Subject: CNC gantry oxy-fuel plate cutter for our site workshops

We repair heavy plant at clients' sites and build our own field equipment. We now want a rail-running CNC gantry that cuts carbon steel plate by oxy-fuel, with its track and plate supports. We would build 40 a year ourselves, and our fitters must be able to erect and repair it with ordinary tools.

It needs two torch stations, each able to carry 8 kg. We start with one torch; the second station must be piped and wired. Plate is 6 to 150 mm thick and usually 1.5 x 6 m, and the supports must hold that plate at full thickness. One torch should reach 2.7 m across and 7 m along, as we set wide pieces on trestles. The nozzle must rise 40 mm clear of the thickest plate. We set bevels up to 37.5 degrees by hand. Rapid moves are 12 m/min, and parts should be within 1 mm over 2 m.

The rails go on floor strips at 4,000 mm centres. Keep within 12 x 6 m of floor and 3 m of height. No lift may exceed 500 kg and no piece 6 m.

Supply is single-phase 220 V, 2 kW at most. Power, two oxygen lines at up to 15 bar and propane at 1 bar come by an overhead festoon, which takes up to 300 N to tow. Ports are G1/4, with hose unions to EN 560. Emergency stops must work without the computer. Expect heat, slag and grit.

Works cost should stay below 25,000 euros. We have a general fabrication and machine shop, with coating and electronics assembly. Outside firms do castings, forgings, mouldings, extrusions, gears, heat treatment and grinding. Our largest milling table takes 2 m.

## Design

**What has to move, and what must not**

A plate of 1.5 x 6 x 0.15 m weighs 1.5 × 6 × 0.15 × 7,850 = 10,600 kg. Moving it under a fixed bridge would need a bed twice as long as the plate and drives for ten tonnes. So the plate lies still and the gantry moves. I estimate the gantry at 820 kg: beam 390, trucks 190 and 80, boxes 75, and two loaded carriages that average 41 kg.

Welded in one, beam and trucks would weigh 660 kg, above the lifting limit. The beam is therefore doweled and bolted to the trucks, with six M16 bolts at each end. The bearers under the rails come in 5.1 m halves, and the rails in 2 m lengths.

**Three wheels on two imperfect rails**

Four wheels would rock on a site floor, so the main truck has two, 1,360 mm apart, and the far truck has one. All are flangeless, 160 mm in diameter, of C45. Four rollers grip the head of the main rail. The far wheel, 60 mm wide on a 50 mm head, may wander, so gauge errors don't jam the gantry while they stay within the 2 mm that the far drive can follow. Clips and side screws align the rails at least every metre. Brass scrapers clear grit from the rail heads.

**Keeping a 4 m gantry square**

One drive on the main side would be cheaper. But its rollers stand 1,610 mm apart, so 0.1 mm of play there becomes 0.25 mm at the far rail, on top of the lag from the far side's inertia. I drive both sides. Absolute encoders let the computer square the gantry after a power cut.

Each drive is a 400 W servo with a 30:1 reducer and a pinion of 40 mm pitch diameter. At 3,000 rpm it travels 100 × π × 40 = 12.6 m/min. Rated thrust is 1.27 × 30 × 0.94 / 0.020 = 1,790 N a side. Accelerating 820 kg at 0.5 m/s² takes 410 N. Rolling drag of about 80 N and the festoon's 300 N bring that to some 800 N, less than half of one drive's rating. The cross axis moves only 82 kg, but uses the same unit. One drive design and one set of spares serve all three places.

**Racks that can't be perfectly straight**

A fixed pinion would bind or rattle along 10 m of rack. The drive therefore stands on a slide with preloaded ball blocks, and a spring presses it to the rack with 141 × 9 = 1,270 N. At rated thrust the teeth part with 1,790 × tan 20° = 650 N. The slide follows 2 mm either way. Fully out, the spring still gives 141 × 7 = 990 N, which is above the rated figure but below the 1,090 N of peak thrust. Two bearings in a quill take the tooth force off the reducer's shaft.

**A straight guide on a welded beam**

The beam is a box 400 deep, 200 high and 5 mm thick, with seven diaphragms. Its second moment of area is 43.7 × 10⁶ mm⁴, so both carriages at mid-span bend it 804 × 4,000³ / (48 × 206,000 × 43.7 × 10⁶) = 0.12 mm. A box 200 mm square would sag only 0.2 mm, but has a fifth of the stiffness fore and aft, where the gantry accelerates. The wide box also overlaps its feet by 228 mm and carries the cable chains on top.

Planing 4 m means outside work on every beam. Instead, bars of C45 are shimmed straight to a taut wire, with a peeled pack at each of 28 screws. The upper bar carries a size 20 profile rail in front and the cross rack behind. Each carriage hangs on two ball blocks, and its lower end grips the lower bar between two rollers. Galvanised shields hang under the beam against the heat.

**Two stations on one cross drive**

A drive for each carriage would allow independent torches, but adds a servo, an amplifier and more cable. The master carriage has the drive and tows the slave by a rod. A slit clamp sets them 250 to 450 mm apart. The slave carries the first torch; the master's holder stays empty, with its hoses coiled.

**Lifting the torch without a brake**

The nozzle travels from 6 to 206 mm above the supports, so it rises 56 mm clear of a 150 mm plate. A 35 W gear motor turns a Tr 16 x 4 screw through a belt. The screw gets 0.8 × 20 / 24 = 0.67 N m. At 35% efficiency that lifts 2π × 0.67 × 0.35 / 0.004 = 370 N, taken as 360, against 15 × 9.81 = 147 N for ram, holder and payload. The fine thread should hold the load without power. A ball screw would need a brake.

A round ram in plain bushes would need a separate key against turning. Mine is held in two yokes, 150 mm apart, on two small profile rails.

The holder tilts 45 degrees either way on a friction disc. At 37.5 degrees the tip rises 172 × (1 − cos 37.5°) = 36 mm, so for thin plate the torch is slid down in its clamp.

**Supports that slag can't ruin**

Long slats weld themselves to the plate and have to be cut out. I use turned pins on welded tables, 35 to each of five tables, so contact is small and one pin can be replaced. A table's share of the plate is 1.5 × 1.51 × 0.15 × 7,850 × 9.81 = 26 kN. Laid centrally, it rests on five of the seven strips, so each of 25 pins carries 1.05 kN. These strips put about 1.3 kN each on a 60 x 60 x 3 cross bar, which gives 1.6 kN m / 11.7 cm³ = 137 MPa. Plate that covers the whole table brings 31 kN, but spreads it over all 35 pins.

**Processes for forty machines**

Castings or mouldings would spread their patterns over 40 sets a year. Structural parts are sawn or laser-cut S235, then welded. Enclosures are folded DC01. Milling goes mainly into the lifters and drives: 6061 for the moving plates, C45 for loaded parts. Pinions are hobbed and case-hardened 16MnCr5. Motors, reducers, guides, racks, chains, torch, valves and all electronics but three relay boards are bought.

**Gas and power from above**

A 60 x 60 x 3 mast tows the festoon. The pull gives 300 × 1.55 = 465 N m, or 40 MPa at its foot. The mains lead drops inside the mast and the three hoses run behind it, uncut, to the regulators. Two opposed chains on the beam feed the carriages. Gas valves close at rest. Two stop buttons, on the console and at the far end, drop a safety relay that cuts drives and valves without the computer.

**Erecting and reaching things later**

Anchor the bearers and lay rails and racks; lower the trucks on and prop both until the beam joins them; shim the beam on the ground and bolt it up; then hang carriages, chains and boxes. The main drive comes out through a hatch, and covered hand holes reach the cables. Side covers come off to grease the lifting screw.

**Check against the brief**

- Reach 2.7 x 7 m: met, 3.1 x 8.0 m, of which 2.9 m across is clear of the far rail's feet.
- Plate 1.5 x 6 m: met, 1.72 x 7.12 m between the outermost pins. Wider work needs the trestles.
- Plate load: not met for a warped plate, otherwise to be tested. A warped plate rests on few pins: with a table's share on the middle pin of each strip alone, the cross bars would reach 2 × 137 = 274 MPa, past the 235 at which S235 yields, and the 6 mm strips would bend sooner, which could drop it. The tables, strips included, must be made stronger, sized for the fewest pins it can touch, which adds weight and cost. A stiff plate can stand on three pins, which then carry 104 / 3 = 35 kN each on average. Still to be worked out are the worst load on one pin, with the blow as the plate is set down, and from it the pins, strips, bars, rails and legs, and what the floor under them must bear.
- Two stations with 8 kg: both piped and wired; lifting force met, 360 N against 147. That the screw holds still under vibration, and the friction disc holds 8 kg when tilted, is to be tested.
- 6 to 150 mm plate: nozzle clearance met, 56 mm against 40; cut quality to be tested.
- Bevel: angle met, 45 degrees against 37.5, but only on edges along the rails. Edges across them need a holder that also turns. At 37.5 degrees the torch's 150 mm of cut reaches plate of 150 × cos 37.5° = 119 mm; thicker bevels need a larger torch. Both stay open until you say which bevels you cut. If the torch's top leans toward the master, the stations must stand 350 mm or more apart. If it leans the other way, a loose spark lead would hang some 40 mm below the nozzle at 37.5 degrees, and a burnt lead can give a shock. Tying it up can be forgotten, so the igniter's bracket reaches out and grips the lead in a slit bore. That keeps it 21 mm above the nozzle's tip at 37.5 degrees and 4 mm at 45. Whether it stands the heat there is to be tested.
- Rapid speed: met, 12 m/min, with 12.6 at the motor's rated speed.
- 1 mm over 2 m: to be tested.
- Floor and height: met, 10.2 x 5.2 m of 12 x 6 with the cabinet door open, and 2.6 m high of 3.
- Lift and length: met, 390 kg of 500 and 5.1 m of 6.
- 220 V, 2 kW: to be tested. Motors and 24 V supplies are rated at 1.73 kW in all, before losses. Losses above 0.27 kW would break the limit with all at full rating. Rapid travel needs only 800 N × 0.2 m/s = 160 W, so lower amplifier limits must be worked out and set.
- Gas ports and unions: met, G1/4 at regulators, manifolds and valves. Only the torch's fuel inlet and the tee on it are G3/8 left-hand, like the EN 560 fuel unions. Pressure: to be tested on the piped lines. A burst could feed a fire, so all bought gas parts, hoses included, are ordered with a stated rating of at least 16 bar for oxygen or 1.5 bar for propane.
- Festoon pull: met, 40 MPa at the mast's foot against 235 at yield.
- Stops independent of the computer: met.
- Rails at 4,000 mm centres: met.
- Work with ordinary tools; heat, slag and grit: to be tested.
- Cost: not costed. Whether it stays below 25,000 euros, stronger tables included, must be worked out before release. The common drive, shimmed guides, single cross drive and absence of tooling serve it.

Trade-offs remain. Flame height is set by eye, without a sensor. The mesh spring can yield at peak thrust when fully out, so the amplifiers' peak must still be cut from 3,000 N to below 990 / tan 20° = 2,720 N. With the ram at the top, the torch hoses pass the hood by an estimated 7 mm, which must be tried.

The model that follows doesn't yet include the stronger tables. They hold up its release, because a plate that drops can injure someone.

design.py (build123d, millimetres) builds the pieces and their assembly, and ends with product, the parts list, where each made piece names the folder of its shop programs. Its other words: bodies: what moves as one, the first standing still; joins: how the copies of a body hold; joints: a tree, each at 0 in the pose drawn; stops: copies that meet at the end of a range; couples: gears, screws, belts and cables; followers: pushed along until they touch; springs: their two ends; cables: drawn only; order: each copy with the way it comes from, and how far; show: about six seconds of the product at work; stands: false if it is held, hung or bolted down; mounted: what a wall, door or bench holds; carries: the load of its use; yearly: how many are made in a year; spec: the ratings, loads, sizes and flows of such a product; drives: what moves each axis; tools: tool points with their payload; tolerances: datums, sizes and fits that matter, by piece. Part 1 of 6:

FILE: design.py
"""CNC gantry plate cutter with two oxy-fuel stations, its track and its cutting tables.

x runs along the beam from the main rail, y along the rails from the face of the guide bars, z up from the floor.
"""
import math
from collections import defaultdict

from build123d import *


# ---------------------------------------------------------------- sizes

# Track: 24 kg/m rail on welded H bearers
GAUGE = 4000
RAIL_LENGTH, RAIL_COUNT, TRACK_MID = 2000, 5, 1500
TRACK = RAIL_LENGTH * RAIL_COUNT
RAIL_H, RAIL_FOOT, RAIL_LIP, RAIL_WEB, RAIL_HEAD = 107, 92, 8, 11, 50
FOOT_L, FOOT_W, FOOT_T, ANCHOR_X = 520, 100, 12, 235
FLANGE_W, FLANGE_T, WEB_H, WEB_T, RIB_T, RIB_REACH = 200, 8, 200, 5, 5, 210
BEARER_L = TRACK / 2 + 100
BEARER_TOP = FOOT_T + 2 * FLANGE_T + WEB_H
SOLE_L, SOLE_W, SOLE_T, SUPPORT_PITCH, LAST_SOLE = 250, 100, 15, 1000, TRACK / 2 - 300
RAIL_Z = BEARER_TOP + SOLE_T
RAIL_TOP = RAIL_Z + RAIL_H
CLIP_W, CLIP_L, CLIP_T, CLIP_NOSE, CLIP_BOLT, CLIP_HEEL, CLIP_RELIEF = 50, 60, 20, 10, 17, 30, 1
LUG_W, LUG_T, LUG_H, LUG_X, LUG_SCREW_Z = 40, 20, 28, 106, 13
STOP_POST, STOP_POST_H, BUFFER_Z, BUFFER_SEAT = 80, 250, 200, TRACK / 2 + 10
BUFFER_D, BUFFER_H = 40, 40
RAIL_STOP_W, RAIL_STOP_T, RAIL_STOP_H, RAIL_STOP_BOLTS, FAR_BUFFER_Z = 100, 20, 42, (-15, 15), 22  # heights above the rail
HOOK_TIP, HOOK_DROP = 17, 35  # hooks under the rail's head: from its middle, and below its top
CAM_L, CAM_H, CAM_T, CAM_PAST = 200, 115, 20, 20  # a switch trips so far beyond the travel
TRAVEL = (-2950, 5050)

# Racks and pinions
MODULE, PRESSURE_ANGLE, BACKLASH = 2, 20, 0.02  # the mesh spring closes the backlash
PITCH = math.pi * MODULE
RACK_TEETH, RACK_H, RACK_W, RACK_SCREWS = 159, 25, 20, (-400, 0, 400)
RACK_L, RACK_BACK = RACK_TEETH * PITCH, RACK_H - MODULE
TRACK_RACKS, BEAM_RACKS = 10, 4
TRACK_RACK_Z, BEAM_RACK_Z = RAIL_Z + 60, 1170
BEAM_RACK_HOLE = 7.4  # for M6, with room to set each length to the pitch of the one before
PINION_TEETH, PINION_W = 20, 22
PINION_R = MODULE * PINION_TEETH / 2
PINION_OUT = RACK_BACK + PINION_R  # from the rack's seat to the pinion's axis

# Profile rail, size 15, with short preloaded blocks: under the drive slides and behind the rams
SMALL_RAIL_W, SMALL_RAIL_H, SMALL_RAIL_SINK = 15, 12.5, 5.3
SHORT_BLOCK_L, SHORT_BLOCK_W, SHORT_BLOCK_H, SHORT_BLOCK_SCREWS = 40, 34, 24, (-13, 13)

# Drive unit, the same for both rails and the beam; x points at the rack, z = 0 is the middle of the teeth
BASE_Z, BASE_T, BASE_X, BASE_W = 67, 12, (-88, 66), 146
BASE_TOP, BASE_SCREWS = BASE_Z + BASE_T, [(x, y) for x in (-58, 58) for y in (-65, 65)]
WELL_X, WELL_D = -17, 92  # the hole that quill and guard drop through
SLIDE_Z, SLIDE_L, SLIDE_W, SLIDE_T, SLIDE_GIVE = BASE_TOP + 2, 72, 140, 33, 2  # it follows the rack so far either way
SLIDE_KEEL, SLIDE_REBATE = 70, BASE_TOP + SHORT_BLOCK_H - SLIDE_Z
SLIDE_RAILS, SLIDE_RAIL_L, SLIDE_RAIL_HOLES = (-53, 53), 100, 2
SLIDE_BLOCKS = [(x, y) for x in (-22, 22) for y in SLIDE_RAILS]
SLIDE_BLOCK_SCREWS = [(x, y + step) for x, y in SLIDE_BLOCKS for step in SHORT_BLOCK_SCREWS]
REDUCER_Z, REDUCER_H, SERVO_H = SLIDE_Z + SLIDE_T, 88, 115
SERVO_FLANGE, SERVO_PILOT, SERVO_PCD, SERVO_SHAFT, KEY_W, KEY_L = 60, 50, 70, 14, 5, 25  # 60 mm servo flange, DIN 6885 key
PILOT_H, KEYWAY_TO, REDUCER_GRIP = 4, 9.3, 12
# 141 N/mm: 1260 N as fitted and 980 N at the end of the give; the teeth part with 650 N at rated thrust and 1090 N at peak
SPRING_WIRE, SPRING_D, SPRING_COILS, SPRING_FREE, SPRING_FITTED = 5.5, 31, 4, 52.5, 43.5
SPRING_POST_X, SPRING_POST_L, SPRING_POST_W, SPRING_POST_H = -SLIDE_L / 2 - SLIDE_GIVE, 45, 62, 37
SPRING_POST_SCREWS, SPRING_POCKET, SPRING_Z = [(-14, y) for y in (-23, 23)], 32, SLIDE_Z + SLIDE_T / 2
SPRING_ROD_L = 66
BALL_FLOAT = 0.5  # each way, of the 6005 in the quill: the reducer's shaft locates the pinion
NEEDLE_Z, BALL_Z, PILOT_Z = 15, REDUCER_Z - PILOT_H - BALL_FLOAT - 12, REDUCER_Z - PILOT_H  # HK3020 by the teeth, 6005 under the reducer
BALL_SEAT_Z = BALL_Z - BALL_FLOAT
STEM_R, JOURNAL_R, NEEDLE_SEAT, BALL_SEAT = 14.995, 12.503, 18.49, 23.512  # 30 h6, 25 k5, 37 N6; 47 G6, which the quill's own press fit closes to 47
QUILL_D, QUILL_FIT, QUILL_LIP = 54, 27.02, 3
PINION_OUTSIDE = [(21.5, -11), (22, -10.5), (22, 10.5), (21.5, 11), (STEM_R, 11), (STEM_R, BALL_Z - 1), (14.3, BALL_Z), (JOURNAL_R, BALL_Z),
                  (JOURNAL_R, PILOT_Z - 0.5), (12, PILOT_Z)]
PINION_INSIDE = [(10.5, -11), (10, -10.5), (10, PILOT_Z - 32), (7, PILOT_Z - 32), (7, PILOT_Z - 0.5), (7.5, PILOT_Z)]
QUILL_OUTSIDE = [(21, NEEDLE_Z - 1), (21.5, NEEDLE_Z - 0.5), (21.5, SLIDE_Z + 0.5), (26.5, SLIDE_Z + 0.5), (QUILL_FIT, SLIDE_Z + 1),
                 (QUILL_FIT, REDUCER_Z - QUILL_LIP), (28.5, REDUCER_Z - QUILL_LIP), (28.5, REDUCER_Z - 0.1)]
QUILL_INSIDE = [(19, NEEDLE_Z - 1), (NEEDLE_SEAT, NEEDLE_Z - 0.5), (NEEDLE_SEAT, NEEDLE_Z + 20), (17.5, NEEDLE_Z + 20), (17.5, BALL_SEAT_Z), (BALL_SEAT, BALL_SEAT_Z),
                (BALL_SEAT, PILOT_Z - 0.5), (24, PILOT_Z), (SERVO_PILOT / 2, PILOT_Z), (SERVO_PILOT / 2, REDUCER_Z - 0.6), (25.5, REDUCER_Z - 0.1)]
GUARD_T, GUARD_W, GUARD_X, GUARD_Z, GUARD_SCREWS = 2, 60, (-30, 15), -16, [(-43, -15), (-43, 15)]

# Beam
BEAM_L, BEAM_Y, BEAM_Z = 4060, 28, 940
BEAM_W, BEAM_H, BEAM_T = 400, 200, 5  # depth and wall
BEAM_TOP, BEAM_MID = BEAM_Z + BEAM_H, BEAM_Y + BEAM_W / 2
DIAPHRAGMS, DIAPHRAGM_RIM = (BEAM_T / 2 - BEAM_L / 2, -1800, -1100, -350, 350, 1100, 1850), 30
GUIDE_H, GUIDE_T, UPPER_GUIDE_Z, LOWER_GUIDE_Z, GUIDE_SCREW_Z = 80, 16, 1145, 935, 25
PAD_H, PAD_T, UPPER_PAD_Z, LOWER_PAD_Z, STOP_PAD_T = 50, 10, 1105, 965, 12
GUIDE_SHIM = BEAM_Y - PAD_T - GUIDE_T  # a pack at each screw, peeled to suit
GUIDE_SCREW_PITCH, GUIDE_SCREW_COUNT = 300, 14
PROFILE_Z, PROFILE_W, PROFILE_H = 1150, 20, 17.5  # profile rail, size 20
PROFILE_L, PROFILE_X, PROFILE_PITCH, PROFILE_SCREW_COUNT, PROFILE_SINK = 4000, 20, 60, 67, 8.5
PROFILE_POSITION = 0.65  # the zone in which each thread for the profile rail lies, from the middle one
BLOCK_H, BLOCK_X, BLOCK_SCREWS = 30, (-40, 40), [(x, z) for x in (-18, 18) for z in (-16, 16)]
JOINT_W, JOINT_L, JOINT_Y, BEAM_FOOT_T, SADDLE_T = 300, 400, 400, 10, 20  # beam to truck
JOINT_BOLTS = [(-100, -160), (-100, -50), (-100, 60), (-100, 165), (100, 165), (100, 60)]
JOINT_DOWELS = [(-100, -105), (100, 112)]
DUCT, DUCT_D = (40, -70), 40  # cable way down through the joint
FEED_Y, FEED_L, FEED_W = 260, 200, 100  # cable way up to the chains
BEAM_HAND_HOLES = (900, 1935)  # in its back, for drawing the far cables
CROSS = (-690, 2410)  # on its buffer, the master still leaves a hand's 100 to the console (ISO 13854)
STOP_Z, STOP_ROD_L, STOP_BLOCK_L, STOP_BLOCK_D, STOP_SCREWS = 1034, 72, 40, 48, (-22, 22)
CROSS_TRIP, CROSS_OVERRUN, CROSS_SWITCH_Z = 4, 10, 1060  # beyond the range: to the switch, to the buffer
TRAY_L, TRAY_W, TRAY_T, TRAY_X, TRAY_SCREWS = 1870, 130, 2, 1085, [(x, y) for x in (-800, 0, 800) for y in (-53, 53)]
SHIELD_L, SHIELD_X, SHIELD_SCREWS = 1750, 885, [(x, y) for x in (-700, 700) for y in (-168, 168)]
SHEET_SLOT = 7.5  # the screws of trays and shields lie in slots so long, along the beam
STATION_SCREWS = (-42, 42)

# Cable chains
CHAIN_Y, CHAIN_W, CHAIN_H, CHAIN_PITCH, CHAIN_SIDE, CHAIN_BAR, CHAIN_KNUCKLES = 250, 90, 55, 67, 7, 6, 6
CHAIN_Z, CHAIN_BEND = BEAM_TOP + TRAY_T + CHAIN_H / 2, 180 / CHAIN_KNUCKLES
CHAIN_RISE = CHAIN_PITCH / math.tan(math.radians(CHAIN_BEND / 2))
CHAIN_ANCHOR, CHAIN_SCREWS = 168, (-22, 22)  # the fixed ends, from the beam's middle
MASTER_RUNS, SLAVE_RUNS = (20, 7), (10, 19)  # links in the lower and in the upper run; both chains reach the buffers at any spacing
TOW_W, TOW_T, TOW_REACH, FORK_W, FORK_GAP = 20, 6, 66, 36, 12

# Trucks
TRUCK_Y, TRUCK_L, TRUCK_W, TRUCK_Z, TRUCK_TOP, TRUCK_T, TRUCK_R = 440, 1716, 300, 358, 660, 6, 25
TRUCK_IN = TRUCK_W - 2 * TRUCK_T
NOSE_T, NOSE_LEG, NOSE_GAP, NOSE_SCREW_IN, NOSE_SCREWS = 2, 40, 2, 20, (-110, 110)
NOSE_REACH = TRUCK_L / 2 + NOSE_GAP + NOSE_T
STRIKER_T, STRIKER_H = 25, 40
WHEEL_D, WHEEL_W, WHEEL_BASE = 160, 60, 1360
AXLE_Z, AXLE_R, AXLE_THREAD, BOSS_D, BOSS_OUT, SHIM = RAIL_TOP + WHEEL_D / 2, 12.49, 25, 40, 6, 1
WHEEL_OUTSIDE = [(78, -30), (80, -28), (80, 28), (78, 30)]
WHEEL_SEAT = 25.99  # 52 N7
WHEEL_INSIDE = [(26.5, -30), (WHEEL_SEAT, -29.5), (WHEEL_SEAT, -15), (23, -15), (23, 15), (WHEEL_SEAT, 15), (WHEEL_SEAT, 29.5), (26.5, 30)]
SIDE_ROLLER_D, ROLLER_BAR_Y, ROLLER_BAR_W, ROLLER_BAR_T = 72, 805, 70, 25
SIDE_ROLLER_X, TRAVEL_SWITCH_X = (RAIL_HEAD + SIDE_ROLLER_D) / 2, 109
SCRAPER_W, SCRAPER_T, SCRAPER_GAP, SCRAPER_SCREWS, LEG_SCRAPER_T, LEG_SCRAPER_SCREWS = 56, 5, 0.5, (-18, 18), 8, (400, 455)
HOLD_DOWN_T, HOLD_DOWN_GAP, HOLD_DOWN_SCREWS = 10, 0.3, (42, 88)
MAIN_DRIVE_Y, BRACKET_W, BRACKET_T = 80, 166, 12
HATCH_W, HATCH_L, HATCH_SCREWS = 240, 200, [(x, y) for x in (-108, 108) for y in (-60, 60)]
HAND_HOLE, HAND_COVER, HAND_SCREWS = (130, 100), (170, 130), [(x, y) for x in (-75, 75) for y in (-45, 45)]
PEDESTAL_W, PEDESTAL_H, PEDESTAL_L, TUBE_T, TUBE_R = 200, 250, 708, 6, 12
PEDESTAL_Y = JOINT_Y - JOINT_L / 2 + TUBE_T
SADDLE_Z = TRUCK_TOP + PEDESTAL_H
HEAD_W, HEAD_H, HEAD_L = 300, 200, 598
LEG_W, LEG_L, LEG_Y, LEG_TOP = 150, 220, 395, SADDLE_Z - HEAD_H
FAR_DRIVE_Y, HEAD_DUCT = LEG_Y + LEG_L / 2 + BRACKET_W / 2, (50, 560)
FAR_STRIKER_W, FAR_STRIKER_T = 50, 12
GUSSET_H, SHORT_GUSSET, LONG_GUSSET = 65, 62, 250
SMALL_TUBE, SMALL_TUBE_T, BIG_TUBE, BIG_TUBE_T = 60, 3, 90, 4
MAST_Y, MAST_L, MAST_FLANGE, MAST_PLATE_T, MAST_SEAT_T = 665, 1500, 120, 10, 12
MAST_Z = SADDLE_Z + MAST_SEAT_T + MAST_PLATE_T
MAST_SCREWS = [(x, y) for x in (-47, 47) for y in (-47, 47)]
MAST_GLAND, TOW_EYE, MAST_EXIT = (10, 13), (-16, -14), 225
MAST_LUGS, MAST_LUG_X, MAST_LUG_L, MAST_LUG_H, MAST_LUG_T = (530, 1000, 1460), 16, 112, 30, 8  # behind the mast
HOSE_CLAMP_T, HOSE_CLAMP_SCREWS, HOSE_CLAMP_LEAD, HOSE_CLAMP_LANES = 22, (12, 104), 36, (87, 70, 53)
HOSE_D, MAINS_D = 15, 10
CABINET_ARM_L = 325

# Console
SHEET = 1.5
POST_X, POST_Y, POST_CAP, POST_CAP_T = -42, -330, 180, 8
CONSOLE_SCREWS = [(x, y) for x in (-70, 70) for y in (-70, 70)]
CONSOLE_X, CONSOLE_Z, CONSOLE_W, CONSOLE_H = -68, 925, 480, 570
LIP_Y, LIP_H, SCREEN_Y, SCREEN_FOOT, CONSOLE_BACK = -560, 85, -400, 202, -90
PAN_W, PAN_L, PAN_H, PAN_T, PAN_Y = 456, 450, 47, 3, -325
PANEL_W, PANEL_T, BEZEL_H, KEY_PANEL_H = 456, 2, 340, 176
BEZEL_Z = (SCREEN_FOOT + CONSOLE_H) / 2
BEZEL_SCREWS = [(x, y) for x in (-219, 219) for y in (-150, 150)]
KEY_PANEL_SCREWS = [(x, y) for x in (-219, 219) for y in (-79, 79)]
SCREEN, SCREEN_AT, SCREEN_STUDS = (304, 228), (-43, 5), [(x, y) for x in (-130, 130) for y in (-136, 136)]
KEYPAD, KEYPAD_AT, TOUCH_PAD, TOUCH_PAD_AT = (76, 177), (168, 37), (70, 62), (168, -95)
TOGGLES = [(-160, 55), (-100, 55), (-40, 55), (20, 55), (-100, 5), (20, 5), (-160, -45), (-100, -45), (20, -45), (105, 58), (145, 58)]
START_AT, PAUSE_AT, FEED_AT, STOP_AT, USB_AT = (188, 52), (182, 10), (90, 5), (180, -42), (-171, 26)
PANEL_HOLE, TOGGLE_HOLE, SOCKET_HOLE, GROMMET_HOLE = 22.3, 12.2, 20.2, 20  # IEC 60947-5-1 holes, M12 bush, GX20 socket
LID_LEG, LID_SCREW_IN, CONSOLE_LID_SCREWS = 25, 10, (-220, 220)
CONSOLE_GROMMETS = [(-170, -225), (-130, -225)]
COMPUTER_AT, COMPUTER_SCREWS = (70, -175), (-120, 120)
STRIP_AT, STRIP_SCREWS = (-160, -290), [(-45, 0), (45, 0)]  # terminals for the supply and the stop circuit

# Cabinet: x toward its front wall, y up, z from its back to its door
CABINET_AT, CABINET_W, CABINET_H, CABINET_D, DOOR_D, DOOR_GAP = (-165, 670, 1160), 500, 500, 260, 20, 2
CABINET_SCREWS = [(x, z) for x in (-220, 220) for z in (60, 230)]
HINGE_Y, HINGE_R, LOCK_X = (-180, 180), 5, -212
DOOR_WAY, DOOR_FRAME_T, SEAL, SEAL_W, SEAL_WALL, SEAL_R = 449, 2, 492, 18, 2, 5
SOCKETS, ISOLATOR_AT = [(y, z) for y in (-3, -60, -117, -174) for z in (193, 149, 105)], (123, 131)
MAINS_ENTRY = SOCKETS[2]
# Each circuit has a shell of its own size, so that no plug fits another circuit's socket
LIMIT_D, ENCODER_D, STOP_D, STATION_D, CONSOLE_D, MOTOR_D, COMMAND_D = 12, 16, 17, 20, 25, 29, 32
WALL_SOCKETS = {"": (STATION_D, (0, 1)), "Stop": (STOP_D, (3,)), "Encoder": (ENCODER_D, (8, 6, 4)), "Motor": (MOTOR_D, (11, 7, 5)),
                "Command": (COMMAND_D, (9,)), "Console": (CONSOLE_D, (10,))}
LIMIT_SOCKETS = [(160, z) for z in (130, 160, 190, 220)]  # in the floor
FAN_AT, VENT_AT, FAN_SCREWS = (-20, 180), (150, 150), [(y, z) for y in (-35.75, 35.75) for z in (-35.75, 35.75)]  # 80 mm fan
AIR_FILTER, AIR_FILTER_H, AIR_FILTER_T = 92, 14, 2  # under the fan in the floor, and over the vent in the rear wall
FLOOR_EARTH, DOOR_EARTH, FRAME_EARTH, LUG_SHEET = (120, 90), (190, -160), (550, 850), 0.8  # on bare spots
BOND_LOOP_X, BOND_LOOP_Y, BOND_LOOP_Z = 95, -210, 240  # the door's earth lead lies in a loop, which pays out as it opens
MOUNT, MOUNT_T, MOUNT_Z, MOUNT_SCREWS = 440, 4, 15, [(x, y) for x in (-208, 208) for y in (-208, 208)]
AMPLIFIERS, AMPLIFIER_SCREWS = [(-165, 110), (-110, 110), (-55, 110)], (-83, 83)
SUPPLY_AT, SUPPLY_SCREWS = (85, 134), [(x, y) for x in (-75, 75) for y in (-67, 67)]
BALLASTS, BALLAST_SCREWS = [(-22, -30), (-22, -66)], [(-39, 0), (39, 0)]
PLATE_EARTHS = [(60, -208), (175, -208)]
FILTER_AT, FILTER_SCREWS = (-140, -50), (-50, 50)
LIFTER_BOARD, LIFTER_BOARDS, VALVE_BOARD, VALVE_BOARD_AT = (90, 66), [(35, 25), (145, 25)], (144, 90), (110, -60)
BOARD_T, BOARD_LIFT, BOARD_HOLE_IN, BOARD_HEADER_IN = 1.6, 10, 5, 7
LIFTER_HEADERS, VALVE_HEADERS = (-30, -13, 8), (-57, -41, -3, 30)  # supply, command, loads
DIN_Y, DIN_L, DIN_SCREWS = -155, 380, (-175, 175)  # EN 60715 rail, 35 x 7.5
DIN_UNITS = {"Breaker": -150, "Contactor": -107, "Control supply": -65, "Safety relay": -35, "Fuse row": -9, "Terminal row": 86}
DIN_SIZES = {"Breaker": (36, 82, 76, 2), "Contactor": (45, 78, 90, 4), "Control supply": (32, 125, 102, 4), "Safety relay": (22.5, 99, 105, 4),
             "Fuse row": (24, 60, 55, 3), "Terminal row": (156, 48, 50, 20)}

# Gas box: x toward the main rail, y up, z from its front to its lid
GAS_AT, GAS_W, GAS_H, GAS_D = (1445, 340, 1430), 580, 360, 220
GAS_POSTS, GAS_POST_Z, GAS_SEAT_L, GAS_SEAT_T, GAS_SCREW_Z, GAS_LID_SCREWS = (-245, 245), 50, 190, 8, (50, 185), (-130, 130)
MANIFOLD_Z, MANIFOLD, MANIFOLD_L, MANIFOLD_Y, OUTLETS, INLET_Y = (55, 110, 165), 30, 130, -75, (-45, -5), 30
G14, G14_PITCH = 13.157, 1.337  # ISO 228 G1/4
G38, UNION_L, UNION_HOLE = 16.662, 24, 23  # G3/8; EN 560 hose unions: oxygen G1/4 right-hand, fuel G3/8 left-hand
MANIFOLD_SCREWS = [(-25, 9), (40, -9)]

# Gas panel: on the main truck behind the cabinet; x toward the front, y up, z toward the aisle
GAS_PANEL_AT, GAS_PANEL_W, GAS_PANEL_H, GAS_PANEL_LEG, GAS_PANEL_T = (-40, 1100, TRUCK_TOP), 290, 640, 50, 3
REGULATORS, REGULATOR_Y, REGULATOR_D, REGULATOR_PORTS = (-90, 0, 90), 537.5, 40, (50, -50)  # inlet, outlet
REGULATOR_FACES, REGULATOR_SCREWS = [(60, 30), (5, 50), (-55, 44)], [(-16, 38), (16, -27)]  # (y, across) of stop valve, gauge and knob

# Stations: x from the station's middle, z from the top of the lifter's floor
MASTER_X, SPACING, SPACING_RANGE, LIFTER_Z = 1050, 450, (-200, 0), 892
LIFTER_W, PLATE_T, THICK_T, COVER_T = 146, 12, 20, 2
BACK_Y, COVER_Y, HOOD_Y = -BLOCK_H, -215, -285
COVER_TOP, COVER_GAP, HOOD_CHIN, LID_Z = 265, 0.5, 290, 516
RAM_Y, RAM_D, RAM_L, STEM_D, STEM_L, HOLDER_DROP = -155, 60, 440, 36, 85, 500
STROKE, LIFTS = 200, (105, 55)  # how far each ram stands above its lowest place
HOSE_POST_AT, HOSE_POST_H = (-40, -155), 80
MID_Y, SCREW_Y, SHELF_BACK, FLOOR_BACK, DECK_FRONT = -100, -72, 170, 48, -205
SHELF_Z, DECK_Z, STEADY_Z, STEADY_T = BEAM_RACK_Z + BASE_Z - THICK_T - LIFTER_Z, 449, 137, 16
SHELF_SCREWS, EDGE_SCREWS, STEADY_SCREWS = (-55, 0, 55), (-50, 50), (-15, 15)
STEADY_SEAT, STEADY_DEPTH, SCREW_SEAT = 26.02, 8.5, 27.98  # H7, in which the steady bearing floats; N7
GRIP_ROLLER_D = 26
GRIP_ROLLERS = (-GRIP_ROLLER_D / 2, GUIDE_T + GRIP_ROLLER_D / 2)
COVER_SCREWS = [(MID_Y - PLATE_T / 2, 60), (MID_Y - PLATE_T / 2, 225), (COVER_Y + 25, -PLATE_T / 2)]
SCREW_COVER_SCREWS = [(BACK_Y - PLATE_T / 2, z) for _, z in COVER_SCREWS[:2]]
HOOD_SCREWS = [(BACK_Y - PLATE_T / 2, 300), (BACK_Y - PLATE_T / 2, 490), (HOOD_Y + 25, LID_Z + PLATE_T / 2)]
LIFTER_RAILS, LIFTER_RAIL_Z, LIFTER_RAIL_L, LIFTER_RAIL_HOLES = (-53, 53), 207, 410, 7
YOKE_DROPS, YOKE_W, YOKE_T, YOKE_R, YOKE_FRONT, YOKE_GRIP = (30, 180), 143, 24, 36, 41, 35  # drops: below the ram's top
YOKE_BACK = MID_Y - PLATE_T - SHORT_BLOCK_H - RAM_Y
YOKE_SCREWS = [x + step for x in LIFTER_RAILS for step in SHORT_BLOCK_SCREWS]
ARM_Z, ARM_W, ARM_T, ARM_SCREWS, ARM_RAMP = 208, 44, 16, (-15, 15), 4
NUT_PILOT, NUT_PCD, NUT_FLANGE_T, SCREW_LEAD, SCREW_L = 28, 38, 10, 4, 300  # Tr 16 x 4, which locks itself
SCREW_Z = DECK_Z + 4
CAP_SCREWS, MOTOR_PLATE_T, MOTOR_PLATE_SCREWS = (-23, 23), 4, [(-26, -190), (26, -190)]
BELT_PITCH, BELT_TEETH, BELT_W, MOTOR_PULLEY, SCREW_PULLEY, BELT_SPAN = 3, 140, 9, 24, 20, 177  # HTD 3M
MOTOR_Y, MOTOR_BOSS, MOTOR_PCD, PULLEY_Z = SCREW_Y - BELT_SPAN, 25, 32, SCREW_Z + 25
SWITCH_T, SWITCH_ROLLER, SWITCH_ROLLER_D, SWITCH_HOLES = 10.3, (12.9, 14.8), 4.8, [(-11.1, 5.15), (11.1, -5.15)]  # V3 microswitch
SWITCH_PRESS = 2.6  # of the roller's 2.9, by the side of the nut arm, which can run on past it
SWITCH_X = ARM_W / 2 - SWITCH_PRESS + SWITCH_ROLLER_D / 2 + SWITCH_ROLLER[1]
LID_SOCKET, DECK_DUCT = (48, -75), (48, -75)
LINK_IN, LINK_OUT, LINK_T, LINK_Z, LINK_H, LINK_ROD_Z, LINK_ROD_D = 53, 145, 36, 133, 70, 188, 16
LINK_SCREW_X, LINK_SCREW_Z, LINK_SET_X = 63, (141, 157), 110
LINK_STRIKE, LINK_WEB, LINK_RECESS_H = 133, 9, 31  # the recess in which the far buffer meets the slave's block
LINK_CLAMP_OUT, LINK_CLAMP_X, LINK_CLAMP_Z, LINK_BRIDGE = SPACING + SPACING_RANGE[0] - LINK_OUT, 90, 158, 3
LINK_SLEEVE_D, LINK_SLEEVE_T, LINK_SLEEVE_L, LINK_STUD_L = 14, 2.5, 206, 240  # brings the knob out in front of the covers
CROSS_STRIKER_W, CROSS_STRIKER_H = 20, 42
BRACKET_SHEET, VALVES, VALVE_Z, VALVE_TOP, VALVE_SCREWS = 8, (-136, -94, -52), 408, 19, [(-14, -14), (14, 14)]

# Torch holder: from the ram's axis toward the front
HOLDER_D, HOLDER_BACK, DISC_D, DISC_T, DISC_FACE, SPIGOT_H = 20, 35, 60, 12, 79, 4
TILT, TILT_PIN_R, TILT_PIN_D, TILT_PIN_IN, TILT_SLOT, TILT_SLOT_DEPTH = 45, 20, 10, 14, 10.2, 7
TORCH_D, TORCH_OUT, TORCH_TIP, TORCH_TOP, TORCH_INLETS = 32, 44, -172, 229, (-22, 0, 22)
CLAMP_X, CLAMP_L, CLAMP_H, CLAMP_SLIT, CLAMP_SCREW_X = (-38, 22), 68, 40, 2, -27
IGNITER_X, IGNITER_Z, IGNITER_D, IGNITER_BRACKET_T = 52, -60, 12, 12
SPARK_LEAD_X, SPARK_LEAD_D = 96, 3  # gripped by the igniter's bracket, which holds it up at every tilt

# Tables
TABLE_X, TABLE_Y, TABLE_PITCH, TABLE_COUNT = 1670, -2645, 1510, 5
TABLE_W, TABLE_L, TABLE_H, STRIP_T, BRACE, BRACE_T, BRACE_Z = 1800, 1160, 324, 6, 30, 2, 125
PIN_COLUMNS, PIN_ROWS, PIN_H, PIN_SPIGOT = 7, 5, 92, 12
PIN_OUTSIDE = [(5.4, -STRIP_T), (5.9, 0.5 - STRIP_T), (5.9, 0), (10.5, 0), (10.5, 48), (12.5, 54), (12.5, 70), (9.5, 83), (3, PIN_H)]
WORK_X, WORK_Y, WORK_W, WORK_L, WORK_T = 1600, -210, 1860, 5000, 16

UP, DOWN, FRONT, BACK, LEFT, RIGHT = (0, 0, 1), (0, 0, -1), (0, -1, 0), (0, 1, 0), (-1, 0, 0), (1, 0, 0)
CUT = Mode.SUBTRACT
COARSE = {3: 0.5, 4: 0.7, 5: 0.8, 6: 1, 8: 1.25, 10: 1.5, 12: 1.75, 16: 2, G14: G14_PITCH}
CLEAR = {3: 3.4, 4: 4.5, 5: 5.5, 6: 6.6, 8: 9, 12: 13.5, 16: 17.5}
PILOT = 3.2  # for 4.2 tapping screws
EDGE_BREAK = 0.3  # on sheet that is too large to tumble, dressed by hand before it is coated

# ---------------------------------------------------------------- features


def at(x, y, z, way=UP, along=None):
    """A place whose z points the given way."""
    return Location(Plane((x, y, z), x_dir=along or (BACK if way[0] else RIGHT), z_dir=way))


def on(points, z=0, way=UP, about=(0, 0)):
    return [at(about[0] + x, about[1] + y, z, way) for x, y in points]


def row(pitch, count):
    return [pitch * (k - (count - 1) / 2) for k in range(count)]


def square(pcd):
    """Four points on a bolt circle, at 45 degrees."""
    return [(x, y) for x in row(pcd / math.sqrt(2), 2) for y in row(pcd / math.sqrt(2), 2)]


def block(x0, x1, y0, y1, z0, z1, mode=Mode.ADD):
    with Locations(((x0 + x1) / 2, (y0 + y1) / 2, (z0 + z1) / 2)):
        Box(abs(x1 - x0), abs(y1 - y0), abs(z1 - z0), mode=mode)


def slab(width, length, z0, z1, mode=Mode.ADD):
    block(-width / 2, width / 2, -length / 2, length / 2, z0, z1, mode)


def rod(d, z0, z1, mode=Mode.ADD):
    with Locations((0, 0, (z0 + z1) / 2)):
        Cylinder(d / 2, abs(z1 - z0), mode=mode)


def hexagon(flats, z0, z1, mode=Mode.ADD):
    with BuildSketch(Plane.XY.offset(z0)) as outline:
        RegularPolygon(flats / 2, 6, major_radius=False)
    extrude(outline.sketch, amount=z1 - z0, mode=mode)


def window(width, length, place, depth, radius=5):
    with BuildSketch(Plane(place)) as outline:
        RectangleRounded(width, length, radius)
    extrude(outline.sketch, amount=-depth, mode=CUT)


def slots(length, width, points, depth):
    """Slots along x, from z = 0."""
    with BuildSketch() as outline:
        with Locations(*points):
            SlotOverall(length, width)
    extrude(outline.sketch, amount=depth, mode=CUT)


def hand_hole(place, wall):
    window(*HAND_HOLE, place, wall, 20)
    drill(5, [place * screw for screw in on(HAND_SCREWS)], wall)


def prism(points, plane, depth, mode=Mode.ADD):
    with BuildSketch(plane) as outline:
        Polygon(*points, align=None)
    extrude(outline.sketch, amount=depth, dir=plane.z_dir, mode=mode)


def drill(d, places, depth):
    with Locations(*places):
        rod(d, -depth, 0, CUT)


def tap(d, places, depth):
    """Blind tapped holes, drilled three pitches deeper than their thread."""
    drill(d, places, depth)
    drill(round(d - COARSE[d], 1), places, depth + 3 * COARSE[d])


def seat(d, places, depth):
    """Bores with a lead-in chamfer of 0.5."""
    drill(d, places, depth)
    with Locations(*places):
        Cone(d / 2, d / 2 + 0.5, 0.5, align=(Align.CENTER, Align.CENTER, Align.MAX), mode=CUT)


def turn(outside, inside=None, mode=Mode.ADD):
    """Revolves (radius, z) corners about z."""
    with BuildSketch(Plane.XZ) as half:
        Polygon(*outside, *reversed(inside or [(0, outside[0][1]), (0, outside[-1][1])]), align=None)
    add(revolve(half.sketch, Axis.Z, mode=Mode.PRIVATE), mode=mode)


def tube(width, height, wall, length, plane=Plane.XY):
    """EN 10219 hollow section."""
    with BuildSketch(plane) as section:
        RectangleRounded(width, height, 2 * wall)
        RectangleRounded(width - 2 * wall, height - 2 * wall, wall, mode=CUT)
    extrude(section.sketch, amount=length)


def fold(corners, t, plane, start, end, radius=None):
    """Bent sheet from start to end along the plane's normal; the metal lies left of the line through the corners."""
    radius, points = radius or t, [Vector(*p) for p in corners]
    ways = [(b - a).normalized() for a, b in zip(points, points[1:])]
    lefts = [Vector(-w.Y, w.X) for w in (ways[0], *ways, ways[-1])]
    other = [p + (a + b) * (t / (1 + a.dot(b))) for p, a, b in zip(points, lefts, lefts[1:])]
    outer = [a.cross(b).Z > 0 for a, b in zip(ways, ways[1:])]
    with BuildSketch(plane.offset(start)) as section:
        Polygon(*[(p.X, p.Y) for p in points + other[::-1]], align=None)
        for p, q, out in zip(points[1:], other[1:], outer):
            fillet(section.vertices().sort_by_distance(q if out else p)[0], radius)
            fillet(section.vertices().sort_by_distance(p if out else q)[0], radius + t)
    extrude(section.sketch, amount=end - start, dir=plane.z_dir)


def channel(width, leg, length, t, plane=Plane.XZ):
    """A U of sheet on z = 0, its legs up."""
    fold([(-width / 2, leg), (-width / 2, 0), (width / 2, 0), (width / 2, leg)], t, plane, -length / 2, length / 2)


def pan(width, length, leg, t, edge):
    """Four flanges up, with open corner reliefs."""
    for across, along, plane in ((width, length, Plane.XZ), (length, width, Plane.YZ)):
        with BuildPart() as flanges:
            channel(across, leg, along - 4 * t, t, plane)
            break_edges(flanges, t, edge)
        add(flanges.part)


def break_edges(sheet, t, size, welded=lambda middle: False):
    """Chamfers the cut edges on both sides of a sheet, but for round holes and those picked as welded; size 0 leaves it as cut."""
    normals = defaultdict(list)
    for face in sheet.faces():
        for edge in face.edges():
            if not edge.is_closed and abs(edge.length - t) > 0.01 and not welded(edge.center()):
                normals[edge].append(face.normal_at(edge @ 0.5))
    if size:
        chamfer([edge for edge, (a, *b) in normals.items() if b and a.dot(b[0]) < 0.5], size)


def flat_bar(width, length, t):
    with BuildPart() as bar:
        slab(width, length, 0, t)
    return bar.part


def square_tube(size, wall, length):
    with BuildPart() as bar:
        tube(size, size, wall, length)
    return bar.part


def rack_screws(count):
    return [middle + step for middle in row(RACK_L, count) for step in RACK_SCREWS]


def board_holes(size):
    return [(x, y) for x in row(size[0] - 2 * BOARD_HOLE_IN, 2) for y in row(size[1] - 2 * BOARD_HOLE_IN, 2)]


# ---------------------------------------------------------------- track


def make_bearer_flange():  # an H section, welded from flats
    return flat_bar(FLANGE_W, BEARER_L, FLANGE_T)


def make_bearer_web():
    return flat_bar(WEB_T, BEARER_L, WEB_H)


def make_foot_plate():  # levelled on shims and grout
    with BuildPart() as foot:
        slab(FOOT_L, FOOT_W, 0, FOOT_T)
        drill(CLEAR[16], on([(-ANCHOR_X, 0), (ANCHOR_X, 0)], FOOT_T), FOOT_T)
    return foot.part


def make_bearer_rib():
    web, edge, top, snipe = WEB_T / 2, FLANGE_W / 2, FLANGE_T + WEB_H, 12
    with BuildPart() as rib:
        prism([(web, FLANGE_T + snipe), (web + snipe, FLANGE_T), (edge + 1, FLANGE_T), (edge + 1, 0), (RIB_REACH, 0), (RIB_REACH, snipe),
               (edge, top), (web + snipe, top), (web, top - snipe)], Plane.XZ.offset(-RIB_T / 2), RIB_T)
    return rib.part


def make_sole_plate():
    with BuildPart() as sole:
        slab(SOLE_L, SOLE_W, 0, SOLE_T)
        drill(12, [at(x, 0, SOLE_T) for x in row(RAIL_FOOT + 2 * CLIP_BOLT, 2)], SOLE_T)
    return sole.part


def make_rail_clip():  # x = 0 is the edge of the rail's foot; the wide hole lets the side screw shift it
    with BuildPart() as clip:
        block(-CLIP_NOSE, CLIP_W - CLIP_NOSE, -CLIP_L / 2, CLIP_L / 2, 0, CLIP_T)
        block(-CLIP_NOSE, 0, -CLIP_L / 2, CLIP_L / 2, 0, RAIL_LIP, CUT)
        block(0, CLIP_HEEL, -CLIP_L / 2, CLIP_L / 2, 0, CLIP_RELIEF, CUT)  # so that it bears only on its heel and on the rail
        drill(14.5, [at(CLIP_BOLT, 0, CLIP_T)], CLIP_T)
    return clip.part


def make_adjuster_lug():
    with BuildPart() as lug:
        slab(LUG_T, LUG_W, 0, LUG_H)
        drill(12, [at(LUG_T / 2, 0, LUG_SCREW_Z, RIGHT)], LUG_T)
    return lug.part


def make_stop_post():
    with BuildPart() as post:
        tube(STOP_POST, STOP_POST, TUBE_T, STOP_POST_H)
        drill(8, [at(0, -STOP_POST / 2, BUFFER_Z, FRONT)], TUBE_T)
    return post.part


def under_head(x):
    """The height of the slope under the rail's head, from the rail's top."""
    return -23 - (RAIL_HEAD / 2 - x) / 3


def make_rail_stop():  # z = 0 is the rail's top, y = 0 the buffer's seat; two bolts draw its hooks up under the head
    side = RAIL_HEAD / 2 + 1
    half = [(HOOK_TIP, -HOOK_DROP), (HOOK_TIP, under_head(HOOK_TIP)), (side, under_head(side)), (side, 1)]
    with BuildPart() as stop:
        block(-RAIL_STOP_W / 2, RAIL_STOP_W / 2, 0, RAIL_STOP_T, -HOOK_DROP, RAIL_STOP_H)
        fillet(stop.edges().filter_by(Axis.Y), 8)
        prism(half + [(-x, z) for x, z in reversed(half)], Plane.XZ, -RAIL_STOP_T, CUT)
        drill(10, [at(x, RAIL_STOP_T / 2, RAIL_STOP_H) for x in RAIL_STOP_BOLTS], RAIL_STOP_H)
        drill(8, [at(0, 0, FAR_BUFFER_Z, FRONT)], RAIL_STOP_T)
    return stop.part


def make_limit_cam():
    return flat_bar(CAM_T, CAM_L, CAM_H)


# ---------------------------------------------------------------- tables

LEG_SPAN_X, LEG_SPAN_Y = TABLE_W - BIG_TUBE, TABLE_L - BIG_TUBE
FRAME_X, FRAME_Y = TABLE_W - SMALL_TUBE - 4 * BIG_TUBE_T, TABLE_L - SMALL_TUBE - 4 * BIG_TUBE_T  # between the rails' middles
PIN_Y = row(FRAME_Y / (PIN_ROWS - 1), PIN_ROWS)


def make_table_leg():
    return square_tube(BIG_TUBE, BIG_TUBE_T, TABLE_H)


def make_table_front_rail():
    return square_tube(SMALL_TUBE, SMALL_TUBE_T, LEG_SPAN_X / 2 - BIG_TUBE)


def make_table_side_rail():
    return square_tube(SMALL_TUBE, SMALL_TUBE_T, LEG_SPAN_Y - BIG_TUBE)


def make_table_cross_bar():
    return square_tube(SMALL_TUBE, SMALL_TUBE_T, FRAME_X - SMALL_TUBE)


def make_table_brace():
    return square_tube(BRACE, BRACE_T, LEG_SPAN_X / 2 - BIG_TUBE)


def make_table_strip():
    with BuildPart() as strip:
        slab(SMALL_TUBE + 10, TABLE_L, 0, STRIP_T)
        drill(PIN_SPIGOT, [at(0, y, STRIP_T) for y in PIN_Y], STRIP_T)
    return strip.part


def make_table_pin():
    with BuildPart() as pin:
        turn(PIN_OUTSIDE)
    return pin.part


# ---------------------------------------------------------------- trucks

TRUCK_H = TRUCK_TOP - TRUCK_Z
TRUCK_HAND_HOLE = at(-TRUCK_W / 2, MAIN_DRIVE_Y - TRUCK_Y, 72, LEFT)  # at the mesh spring's nuts


def truck_half(side, edge):
    """Half of the main truck's hood, from the seam along its top; a whole U would strike the brake's ram"""
    corners = [(0, TRUCK_H), (side * TRUCK_W / 2, TRUCK_H), (side * TRUCK_W / 2, 0)]
    x, way = side * TRUCK_W / 2, (side, 0, 0)
    with BuildPart() as half:
        fold(corners[::-side], TRUCK_T, Plane.XZ, -TRUCK_L / 2, TRUCK_L / 2, TRUCK_R - TRUCK_T)
        window(HATCH_W - 50, HATCH_L - 40, at(0, MAIN_DRIVE_Y - TRUCK_Y, TRUCK_H), TRUCK_T, 15)
        drill(BOSS_D + 0.4, [at(x, y, AXLE_Z - TRUCK_Z, way) for y in row(WHEEL_BASE, 2)], TRUCK_T)
        drill(5, [at(x, y, TRUCK_H / 2 + z, way) for y in row(TRUCK_L - 2 * NOSE_SCREW_IN, 2) for z in NOSE_SCREWS], TRUCK_T)
        drill(5, on([p for p in HATCH_SCREWS if p[0] * side > 0], TRUCK_H, about=(0, MAIN_DRIVE_Y - TRUCK_Y)), TRUCK_T)
        if side > 0:
            drill(DUCT_D, on([DUCT], TRUCK_H, about=(0, JOINT_Y - TRUCK_Y)), TRUCK_T)
        else:
            hand_hole(TRUCK_HAND_HOLE, TRUCK_T)
        break_edges(half, TRUCK_T, edge, welded=lambda middle: abs(middle.X) < 1)
    return half.part


def make_truck_outer_half(edge=EDGE_BREAK):
    return truck_half(-1, edge)


def make_truck_inner_half(edge=EDGE_BREAK):
    return truck_half(1, edge)


def make_nose_cover(edge=EDGE_BREAK):
    width, flange = TRUCK_W + 2 * NOSE_T, TRUCK_H - 2 * TRUCK_R - 10
    with BuildPart() as nose:
        with BuildSketch():
            RectangleRounded(TRUCK_W - 2 * NOSE_T, TRUCK_H, TRUCK_R)
        extrude(amount=NOSE_T)
        break_edges(nose, NOSE_T, edge)
        with BuildPart() as flanges:
            channel(width, NOSE_LEG, flange, NOSE_T)
            break_edges(flanges, NOSE_T, edge)
        drill(CLEAR[5], [at(width / 2, y, NOSE_T + NOSE_GAP + NOSE_SCREW_IN, RIGHT) for y in NOSE_SCREWS], width)
    return nose.part


def make_striker():  # takes the buffer's blow behind the nose cover
    return flat_bar(TRUCK_IN, STRIKER_T, STRIKER_H)


def make_far_striker():  # behind the far drive, on the edge of its bracket
    return flat_bar(FAR_STRIKER_W, FAR_STRIKER_T, STRIKER_H)


def make_hold_down():  # z = 0 is the rail's top; set just clear under its head, it keeps the rear wheel down in a hard stop
    side, low, end = RAIL_HEAD / 2 + 5, TRUCK_Z - RAIL_TOP, HOLD_DOWN_SCREWS[1] + 12
    hook = [(x, under_head(x) - HOLD_DOWN_GAP) for x in (side, HOOK_TIP)]
    with BuildPart() as plate:
        prism([*hook, (HOOK_TIP, -HOOK_DROP - 3), (50, -HOOK_DROP - 3), (50, low), (end, low), (end, low + ROLLER_BAR_T + 5), (side, low + ROLLER_BAR_T + 5)],
              Plane.XZ, -HOLD_DOWN_T)
        drill(CLEAR[8], [at(x, 0, low + ROLLER_BAR_T / 2, FRONT) for x in HOLD_DOWN_SCREWS], HOLD_DOWN_T)
    return plate.part


def make_hand_hole_cover():
    with BuildPart() as cover:
        with BuildSketch():
            RectangleRounded(*HAND_COVER, 8)
        extrude(amount=NOSE_T)
        drill(CLEAR[5], on(HAND_SCREWS, NOSE_T), NOSE_T)
    return cover.part


def make_drive_hatch():
    with BuildPart() as hatch:
        with BuildSketch():
            RectangleRounded(HATCH_W, HATCH_L, 10)
        extrude(amount=NOSE_T)
        drill(CLEAR[5], on(HATCH_SCREWS, NOSE_T), NOSE_T)
    return hatch.part


def make_roller_bar():
    with BuildPart() as bar:
        slab(TRUCK_IN, ROLLER_BAR_W, -ROLLER_BAR_T / 2, ROLLER_BAR_T / 2)
        seat(24, [at(SIDE_ROLLER_X, 0, ROLLER_BAR_T / 2)], ROLLER_BAR_T)  # fixed roller
        seat(28, [at(-SIDE_ROLLER_X, 0, ROLLER_BAR_T / 2)], ROLLER_BAR_T)  # eccentric collar
        drill(12, [at(TRAVEL_SWITCH_X, 0, ROLLER_BAR_T / 2)], ROLLER_BAR_T)
        tap(6, [at(x, -ROLLER_BAR_W / 2, 0, FRONT) for x in SCRAPER_SCREWS], 14)
        tap(8, [at(x, -ROLLER_BAR_W / 2, 0, FRONT) for x in HOLD_DOWN_SCREWS], 13)
    return bar.part


def make_truck_scraper():  # its slots set it just clear of the rail's head
    z = TRUCK_Z + ROLLER_BAR_T / 2 - RAIL_TOP - SCRAPER_GAP
    with BuildPart() as blade:
        with BuildSketch(Plane.XZ):
            Rectangle(SCRAPER_W, z + 12, align=(Align.CENTER, Align.MIN))
            with Locations(*[(x, z) for x in SCRAPER_SCREWS]):
                SlotCenterToCenter(4, CLEAR[6], rotation=90, mode=CUT)
        extrude(amount=SCRAPER_T)
    return blade.part


def make_leg_scraper():  # set by the wide holes in the leg
    heights = [z - RAIL_TOP - SCRAPER_GAP for z in LEG_SCRAPER_SCREWS]
    with BuildPart() as blade:
        block(-SCRAPER_W / 2, SCRAPER_W / 2, -LEG_SCRAPER_T, 0, 0, max(heights) + 12)
        drill(8, [at(0, 0, z, BACK) for z in heights], LEG_SCRAPER_T)
    return blade.part


def drive_bracket(reach):
    """The plate that a drive unit stands on"""
    start = RAIL_WEB / 2 + PINION_OUT - TRUCK_IN / 2
    with BuildPart() as plate:
        block(start, start + reach, -BRACKET_W / 2, BRACKET_W / 2, -BRACKET_T, 0)
        drill(WELL_D, [at(WELL_X, 0, 0)], BRACKET_T)
        drill(6, on(BASE_SCREWS), BRACKET_T)
    return plate.part


def make_main_drive_bracket():
    return drive_bracket(TRUCK_IN)


def make_far_drive_bracket():
    return drive_bracket(205)


def boss_profile(width):
    """From the bearing's shim out through a wall of a truck so wide."""
    wall = (width - WHEEL_W) / 2 - SHIM
    end = wall + BOSS_OUT
    return ([(16.5, 0), (16.5, 3), (BOSS_D / 2, 6.5), (BOSS_D / 2, wall), (30, wall), (30, end - 1), (29, end)],
            [(13, 0), (12.5, 0.5), (12.5, end - 0.5), (13, end)])


def axle_profile(width):
    end = width / 2 + BOSS_OUT - 0.2
    return [(AXLE_R - 1, -end), (AXLE_R, 1 - end), (AXLE_R, end - 1), (AXLE_R - 1, end)]


def axle_boss(width):
    with BuildPart() as boss:
        turn(*boss_profile(width))
    return boss.part


def axle(width):
    with BuildPart() as pin:
        turn(axle_profile(width))
        tap(12, [at(0, 0, axle_profile(width)[0][1], DOWN), at(0, 0, axle_profile(width)[-1][1])], AXLE_THREAD)
    return pin.part


def make_truck_boss():
    return axle_boss(TRUCK_W)


def make_leg_boss():
    return axle_boss(LEG_W)


def make_truck_axle():
    return axle(TRUCK_W)


def make_leg_axle():
    return axle(LEG_W)


def make_wheel():  # seats for two 6205 bearings
    with BuildPart() as wheel:
        turn(WHEEL_OUTSIDE, WHEEL_INSIDE)
    return wheel.part


SPACER_PROFILE = [(15.7, -15), (16, -14.7), (16, 14.7), (15.7, 15)], [(13.1, -15), (12.6, -14.5), (12.6, 14.5), (13.1, 15)]


def make_wheel_spacer():
    with BuildPart() as spacer:
        turn(*SPACER_PROFILE)
    return spacer.part


def make_pedestal():  # lies along y from its front end, its top at z = 0
    with BuildPart() as pedestal:
        tube(PEDESTAL_W, PEDESTAL_H, TUBE_T, PEDESTAL_L, Plane(at(0, 0, -PEDESTAL_H / 2, BACK)))
        drill(DUCT_D, on([DUCT], about=(0, JOINT_Y - PEDESTAL_Y)), PEDESTAL_H)
        drill(4, [at(-PEDESTAL_W / 2, FRAME_EARTH[0] - PEDESTAL_Y, FRAME_EARTH[1] - SADDLE_Z, LEFT)], TUBE_T)
    return pedestal.part

def make_far_head():
    with BuildPart() as head:
        tube(HEAD_W, HEAD_H, TUBE_T, HEAD_L, Plane(at(0, 0, -HEAD_H / 2, BACK)))
        drill(DUCT_D, [at(-DUCT[0], JOINT_Y - PEDESTAL_Y + DUCT[1], 0), at(HEAD_DUCT[0], HEAD_DUCT[1] - PEDESTAL_Y, -HEAD_H, DOWN)], TUBE_T)
    return head.part


def tube_cap(width, height):
    with BuildPart() as cap:
        with BuildSketch():
            RectangleRounded(width, height, TUBE_R)
        extrude(amount=TUBE_T)
    return cap.part


def make_pedestal_cap():
    return tube_cap(PEDESTAL_W, PEDESTAL_H)


def make_head_cap():
    return tube_cap(HEAD_W, HEAD_H)


def make_rear_head_cap():  # its hand hole leads to the far head's two cable ducts
    with BuildPart() as cap:
        add(make_head_cap())
        hand_hole(at(0, 0, TUBE_T), TUBE_T)
    return cap.part


def make_far_leg():
    with BuildPart() as leg:
        tube(LEG_W, LEG_L, TUBE_T, LEG_TOP - TRUCK_Z)
        drill(BOSS_D + 0.5, [at(LEG_W / 2, 0, AXLE_Z - TRUCK_Z, RIGHT)], LEG_W)
        drill(11, [at(0, LEG_L / 2, z - TRUCK_Z, BACK) for z in LEG_SCRAPER_SCREWS], LEG_L)
    return leg.part


def gusset(length):
    with BuildPart() as web:
        prism([(0, -10), (0, -GUSSET_H), (6, -GUSSET_H), (length, -6), (length, 0), (10, 0)], Plane.XZ.offset(-TUBE_T / 2), TUBE_T)
    return web.part


def make_short_gusset():
    return gusset(SHORT_GUSSET)


def make_long_gusset():
    return gusset(LONG_GUSSET)


def joint_plate(t, bolt_hole):
    with BuildPart() as plate:
        slab(JOINT_W, JOINT_L, -t / 2, t / 2)
        fillet(plate.edges().filter_by(Axis.Z), 10)
        drill(bolt_hole, on(JOINT_BOLTS, t / 2), t)
        drill(12, on(JOINT_DOWELS, t / 2), t)
        drill(DUCT_D, on([DUCT], t / 2), t)
    return plate.part


def make_saddle():
    return joint_plate(SADDLE_T, 16)


def make_beam_foot():
    return joint_plate(BEAM_FOOT_T, CLEAR[16])


ARM_HOLES = [at(0, SMALL_TUBE / 2, z - CABINET_AT[0] - PEDESTAL_W / 2, BACK) for _, z in CABINET_SCREWS[:2]]


def make_cabinet_arm():  # from the pedestal outward along z, y up
    with BuildPart() as arm:
        tube(SMALL_TUBE, SMALL_TUBE, SMALL_TUBE_T, CABINET_ARM_L)
        drill(CLEAR[6], ARM_HOLES, SMALL_TUBE_T)
    return arm.part


def make_arm_strip():  # inside the arm, for the cabinet's screws
    top = SMALL_TUBE / 2 - SMALL_TUBE_T
    with BuildPart() as strip:
        block(-15, 15, top - 8, top, ARM_HOLES[0].position.Z - 15, CABINET_ARM_L)
        drill(6, ARM_HOLES, SMALL_TUBE)
    return strip.part


MAST_HOLE = at(-SMALL_TUBE / 2, 0, MAST_EXIT, LEFT)


def make_mast():  # tows the hall's festoon; the mains lead runs down inside it, the hoses behind it in the open
    with BuildPart() as mast:
        tube(SMALL_TUBE, SMALL_TUBE, SMALL_TUBE_T, MAST_L)
        drill(DUCT_D, [MAST_HOLE], SMALL_TUBE_T)
    return mast.part


def mast_plate(hole, width=MAST_FLANGE, t=MAST_PLATE_T):
    with BuildSketch() as outline:
        RectangleRounded(width, MAST_FLANGE, 8)
    extrude(outline.sketch, amount=t)
    drill(hole, on(MAST_SCREWS, t), t)


def make_mast_seat():  # carries the mast's pull to the pedestal's walls
    with BuildPart() as plate:
        mast_plate(8, PEDESTAL_W - 30, MAST_SEAT_T)
    return plate.part


def make_mast_flange():
    with BuildPart() as flange:
        mast_plate(CLEAR[8])
    return flange.part


def make_mast_head():
    with BuildPart() as head:
        mast_plate(8)
        window(SMALL_TUBE - 8, SMALL_TUBE - 8, at(0, 0, MAST_PLATE_T), MAST_PLATE_T)
    return head.part


def make_mast_cap():  # carries the mains gland, and the eye for the festoon's tow chain
    with BuildPart() as cap:
        mast_plate(CLEAR[8])
        drill(12, on([TOW_EYE], MAST_PLATE_T), MAST_PLATE_T)
        drill(16, on([MAST_GLAND], MAST_PLATE_T), MAST_PLATE_T)
    return cap.part


def make_mast_lug():  # y = 0 is the mast's back, x = 0 the seat of a hose clamp
    with BuildPart() as lug:
        block(0, MAST_LUG_T, 0, MAST_LUG_L, -MAST_LUG_H / 2, MAST_LUG_H / 2)
        drill(6, [at(0, y, 0, LEFT) for y in HOSE_CLAMP_SCREWS], MAST_LUG_T)
    return lug.part


def make_gas_panel(edge=EDGE_BREAK):
    half = GAS_PANEL_W / 2
    with BuildPart() as panel:
        fold([(half, -GAS_PANEL_LEG), (half, 0), (-half, 0), (-half, -GAS_PANEL_LEG)], GAS_PANEL_T, Plane.XZ, -GAS_PANEL_H, 0)
        for x in REGULATORS:
            for y, d in REGULATOR_FACES:
                drill(d + 2, [at(x, REGULATOR_Y + y, 0)], GAS_PANEL_T)
            drill(CLEAR[5], on(REGULATOR_SCREWS, about=(x, REGULATOR_Y)), GAS_PANEL_T)
        break_edges(panel, GAS_PANEL_T, edge, welded=lambda middle: middle.Y < 1)
    return panel.part


# ---------------------------------------------------------------- drive unit


def make_drive_base():
    with BuildPart() as base:
        block(*BASE_X, -BASE_W / 2, BASE_W / 2, 0, BASE_T)
        fillet(base.edges().filter_by(Axis.Z), 5)
        drill(50, [at(0, 0, BASE_T)], BASE_T)
        drill(4, on([(x, y) for x in row(PROFILE_PITCH, SLIDE_RAIL_HOLES) for y in SLIDE_RAILS], BASE_T), BASE_T)
        drill(5, on(GUARD_SCREWS, BASE_T), BASE_T)
        drill(8, on(SPRING_POST_SCREWS, BASE_T, about=(SPRING_POST_X, 0)), BASE_T)
        drill(CLEAR[6], on(BASE_SCREWS, BASE_T), BASE_T)
    return base.part


def make_drive_slide():  # its wings lie on four ball blocks, and its keel holds the quill between them
    with BuildPart() as slide:
        with BuildSketch():
            RectangleRounded(SLIDE_L, SLIDE_W, 5)
        extrude(amount=SLIDE_T)
        for side in (-1, 1):
            block(-SLIDE_L, SLIDE_L, side * SLIDE_KEEL / 2, side * SLIDE_W, 0, SLIDE_REBATE, CUT)
        drill(CLEAR[4], on(SLIDE_BLOCK_SCREWS, SLIDE_T), SLIDE_T)
        drill(57.5, [at(0, 0, SLIDE_T)], QUILL_LIP)
        seat(QUILL_D, [at(0, 0, SLIDE_T - QUILL_LIP)], SLIDE_T)
        drill(CLEAR[5], on(square(SERVO_PCD), SLIDE_T), SLIDE_T)
        drill(10, on(square(SERVO_PCD), 0, DOWN), SLIDE_T - REDUCER_GRIP)
        drill(8, [at(-SLIDE_L / 2, 0, SLIDE_T / 2, LEFT)], SLIDE_L / 2)
    return slide.part


def make_quill():  # its two bearings take the tooth force, so that the reducer's shaft carries only torque
    with BuildPart() as quill:
        turn(QUILL_OUTSIDE, QUILL_INSIDE)
    return quill.part


def make_pinion_guard():  # open toward the rack, and 3 short of its teeth
    (back, front), half, top = GUARD_X, GUARD_W / 2, BASE_Z - GUARD_T
    with BuildPart() as guard:
        fold([(front, half), (back, half), (back, -half), (front, -half)], GUARD_T, Plane.XY, GUARD_Z + 2 * GUARD_T, top - 10)
        fold([(back - 21, top), (back, top), (back, GUARD_Z), (front, GUARD_Z)], GUARD_T, Plane.XZ, 2 * GUARD_T - half, half - 2 * GUARD_T)
        drill(CLEAR[5], on(GUARD_SCREWS, BASE_Z), GUARD_T)
    return guard.part
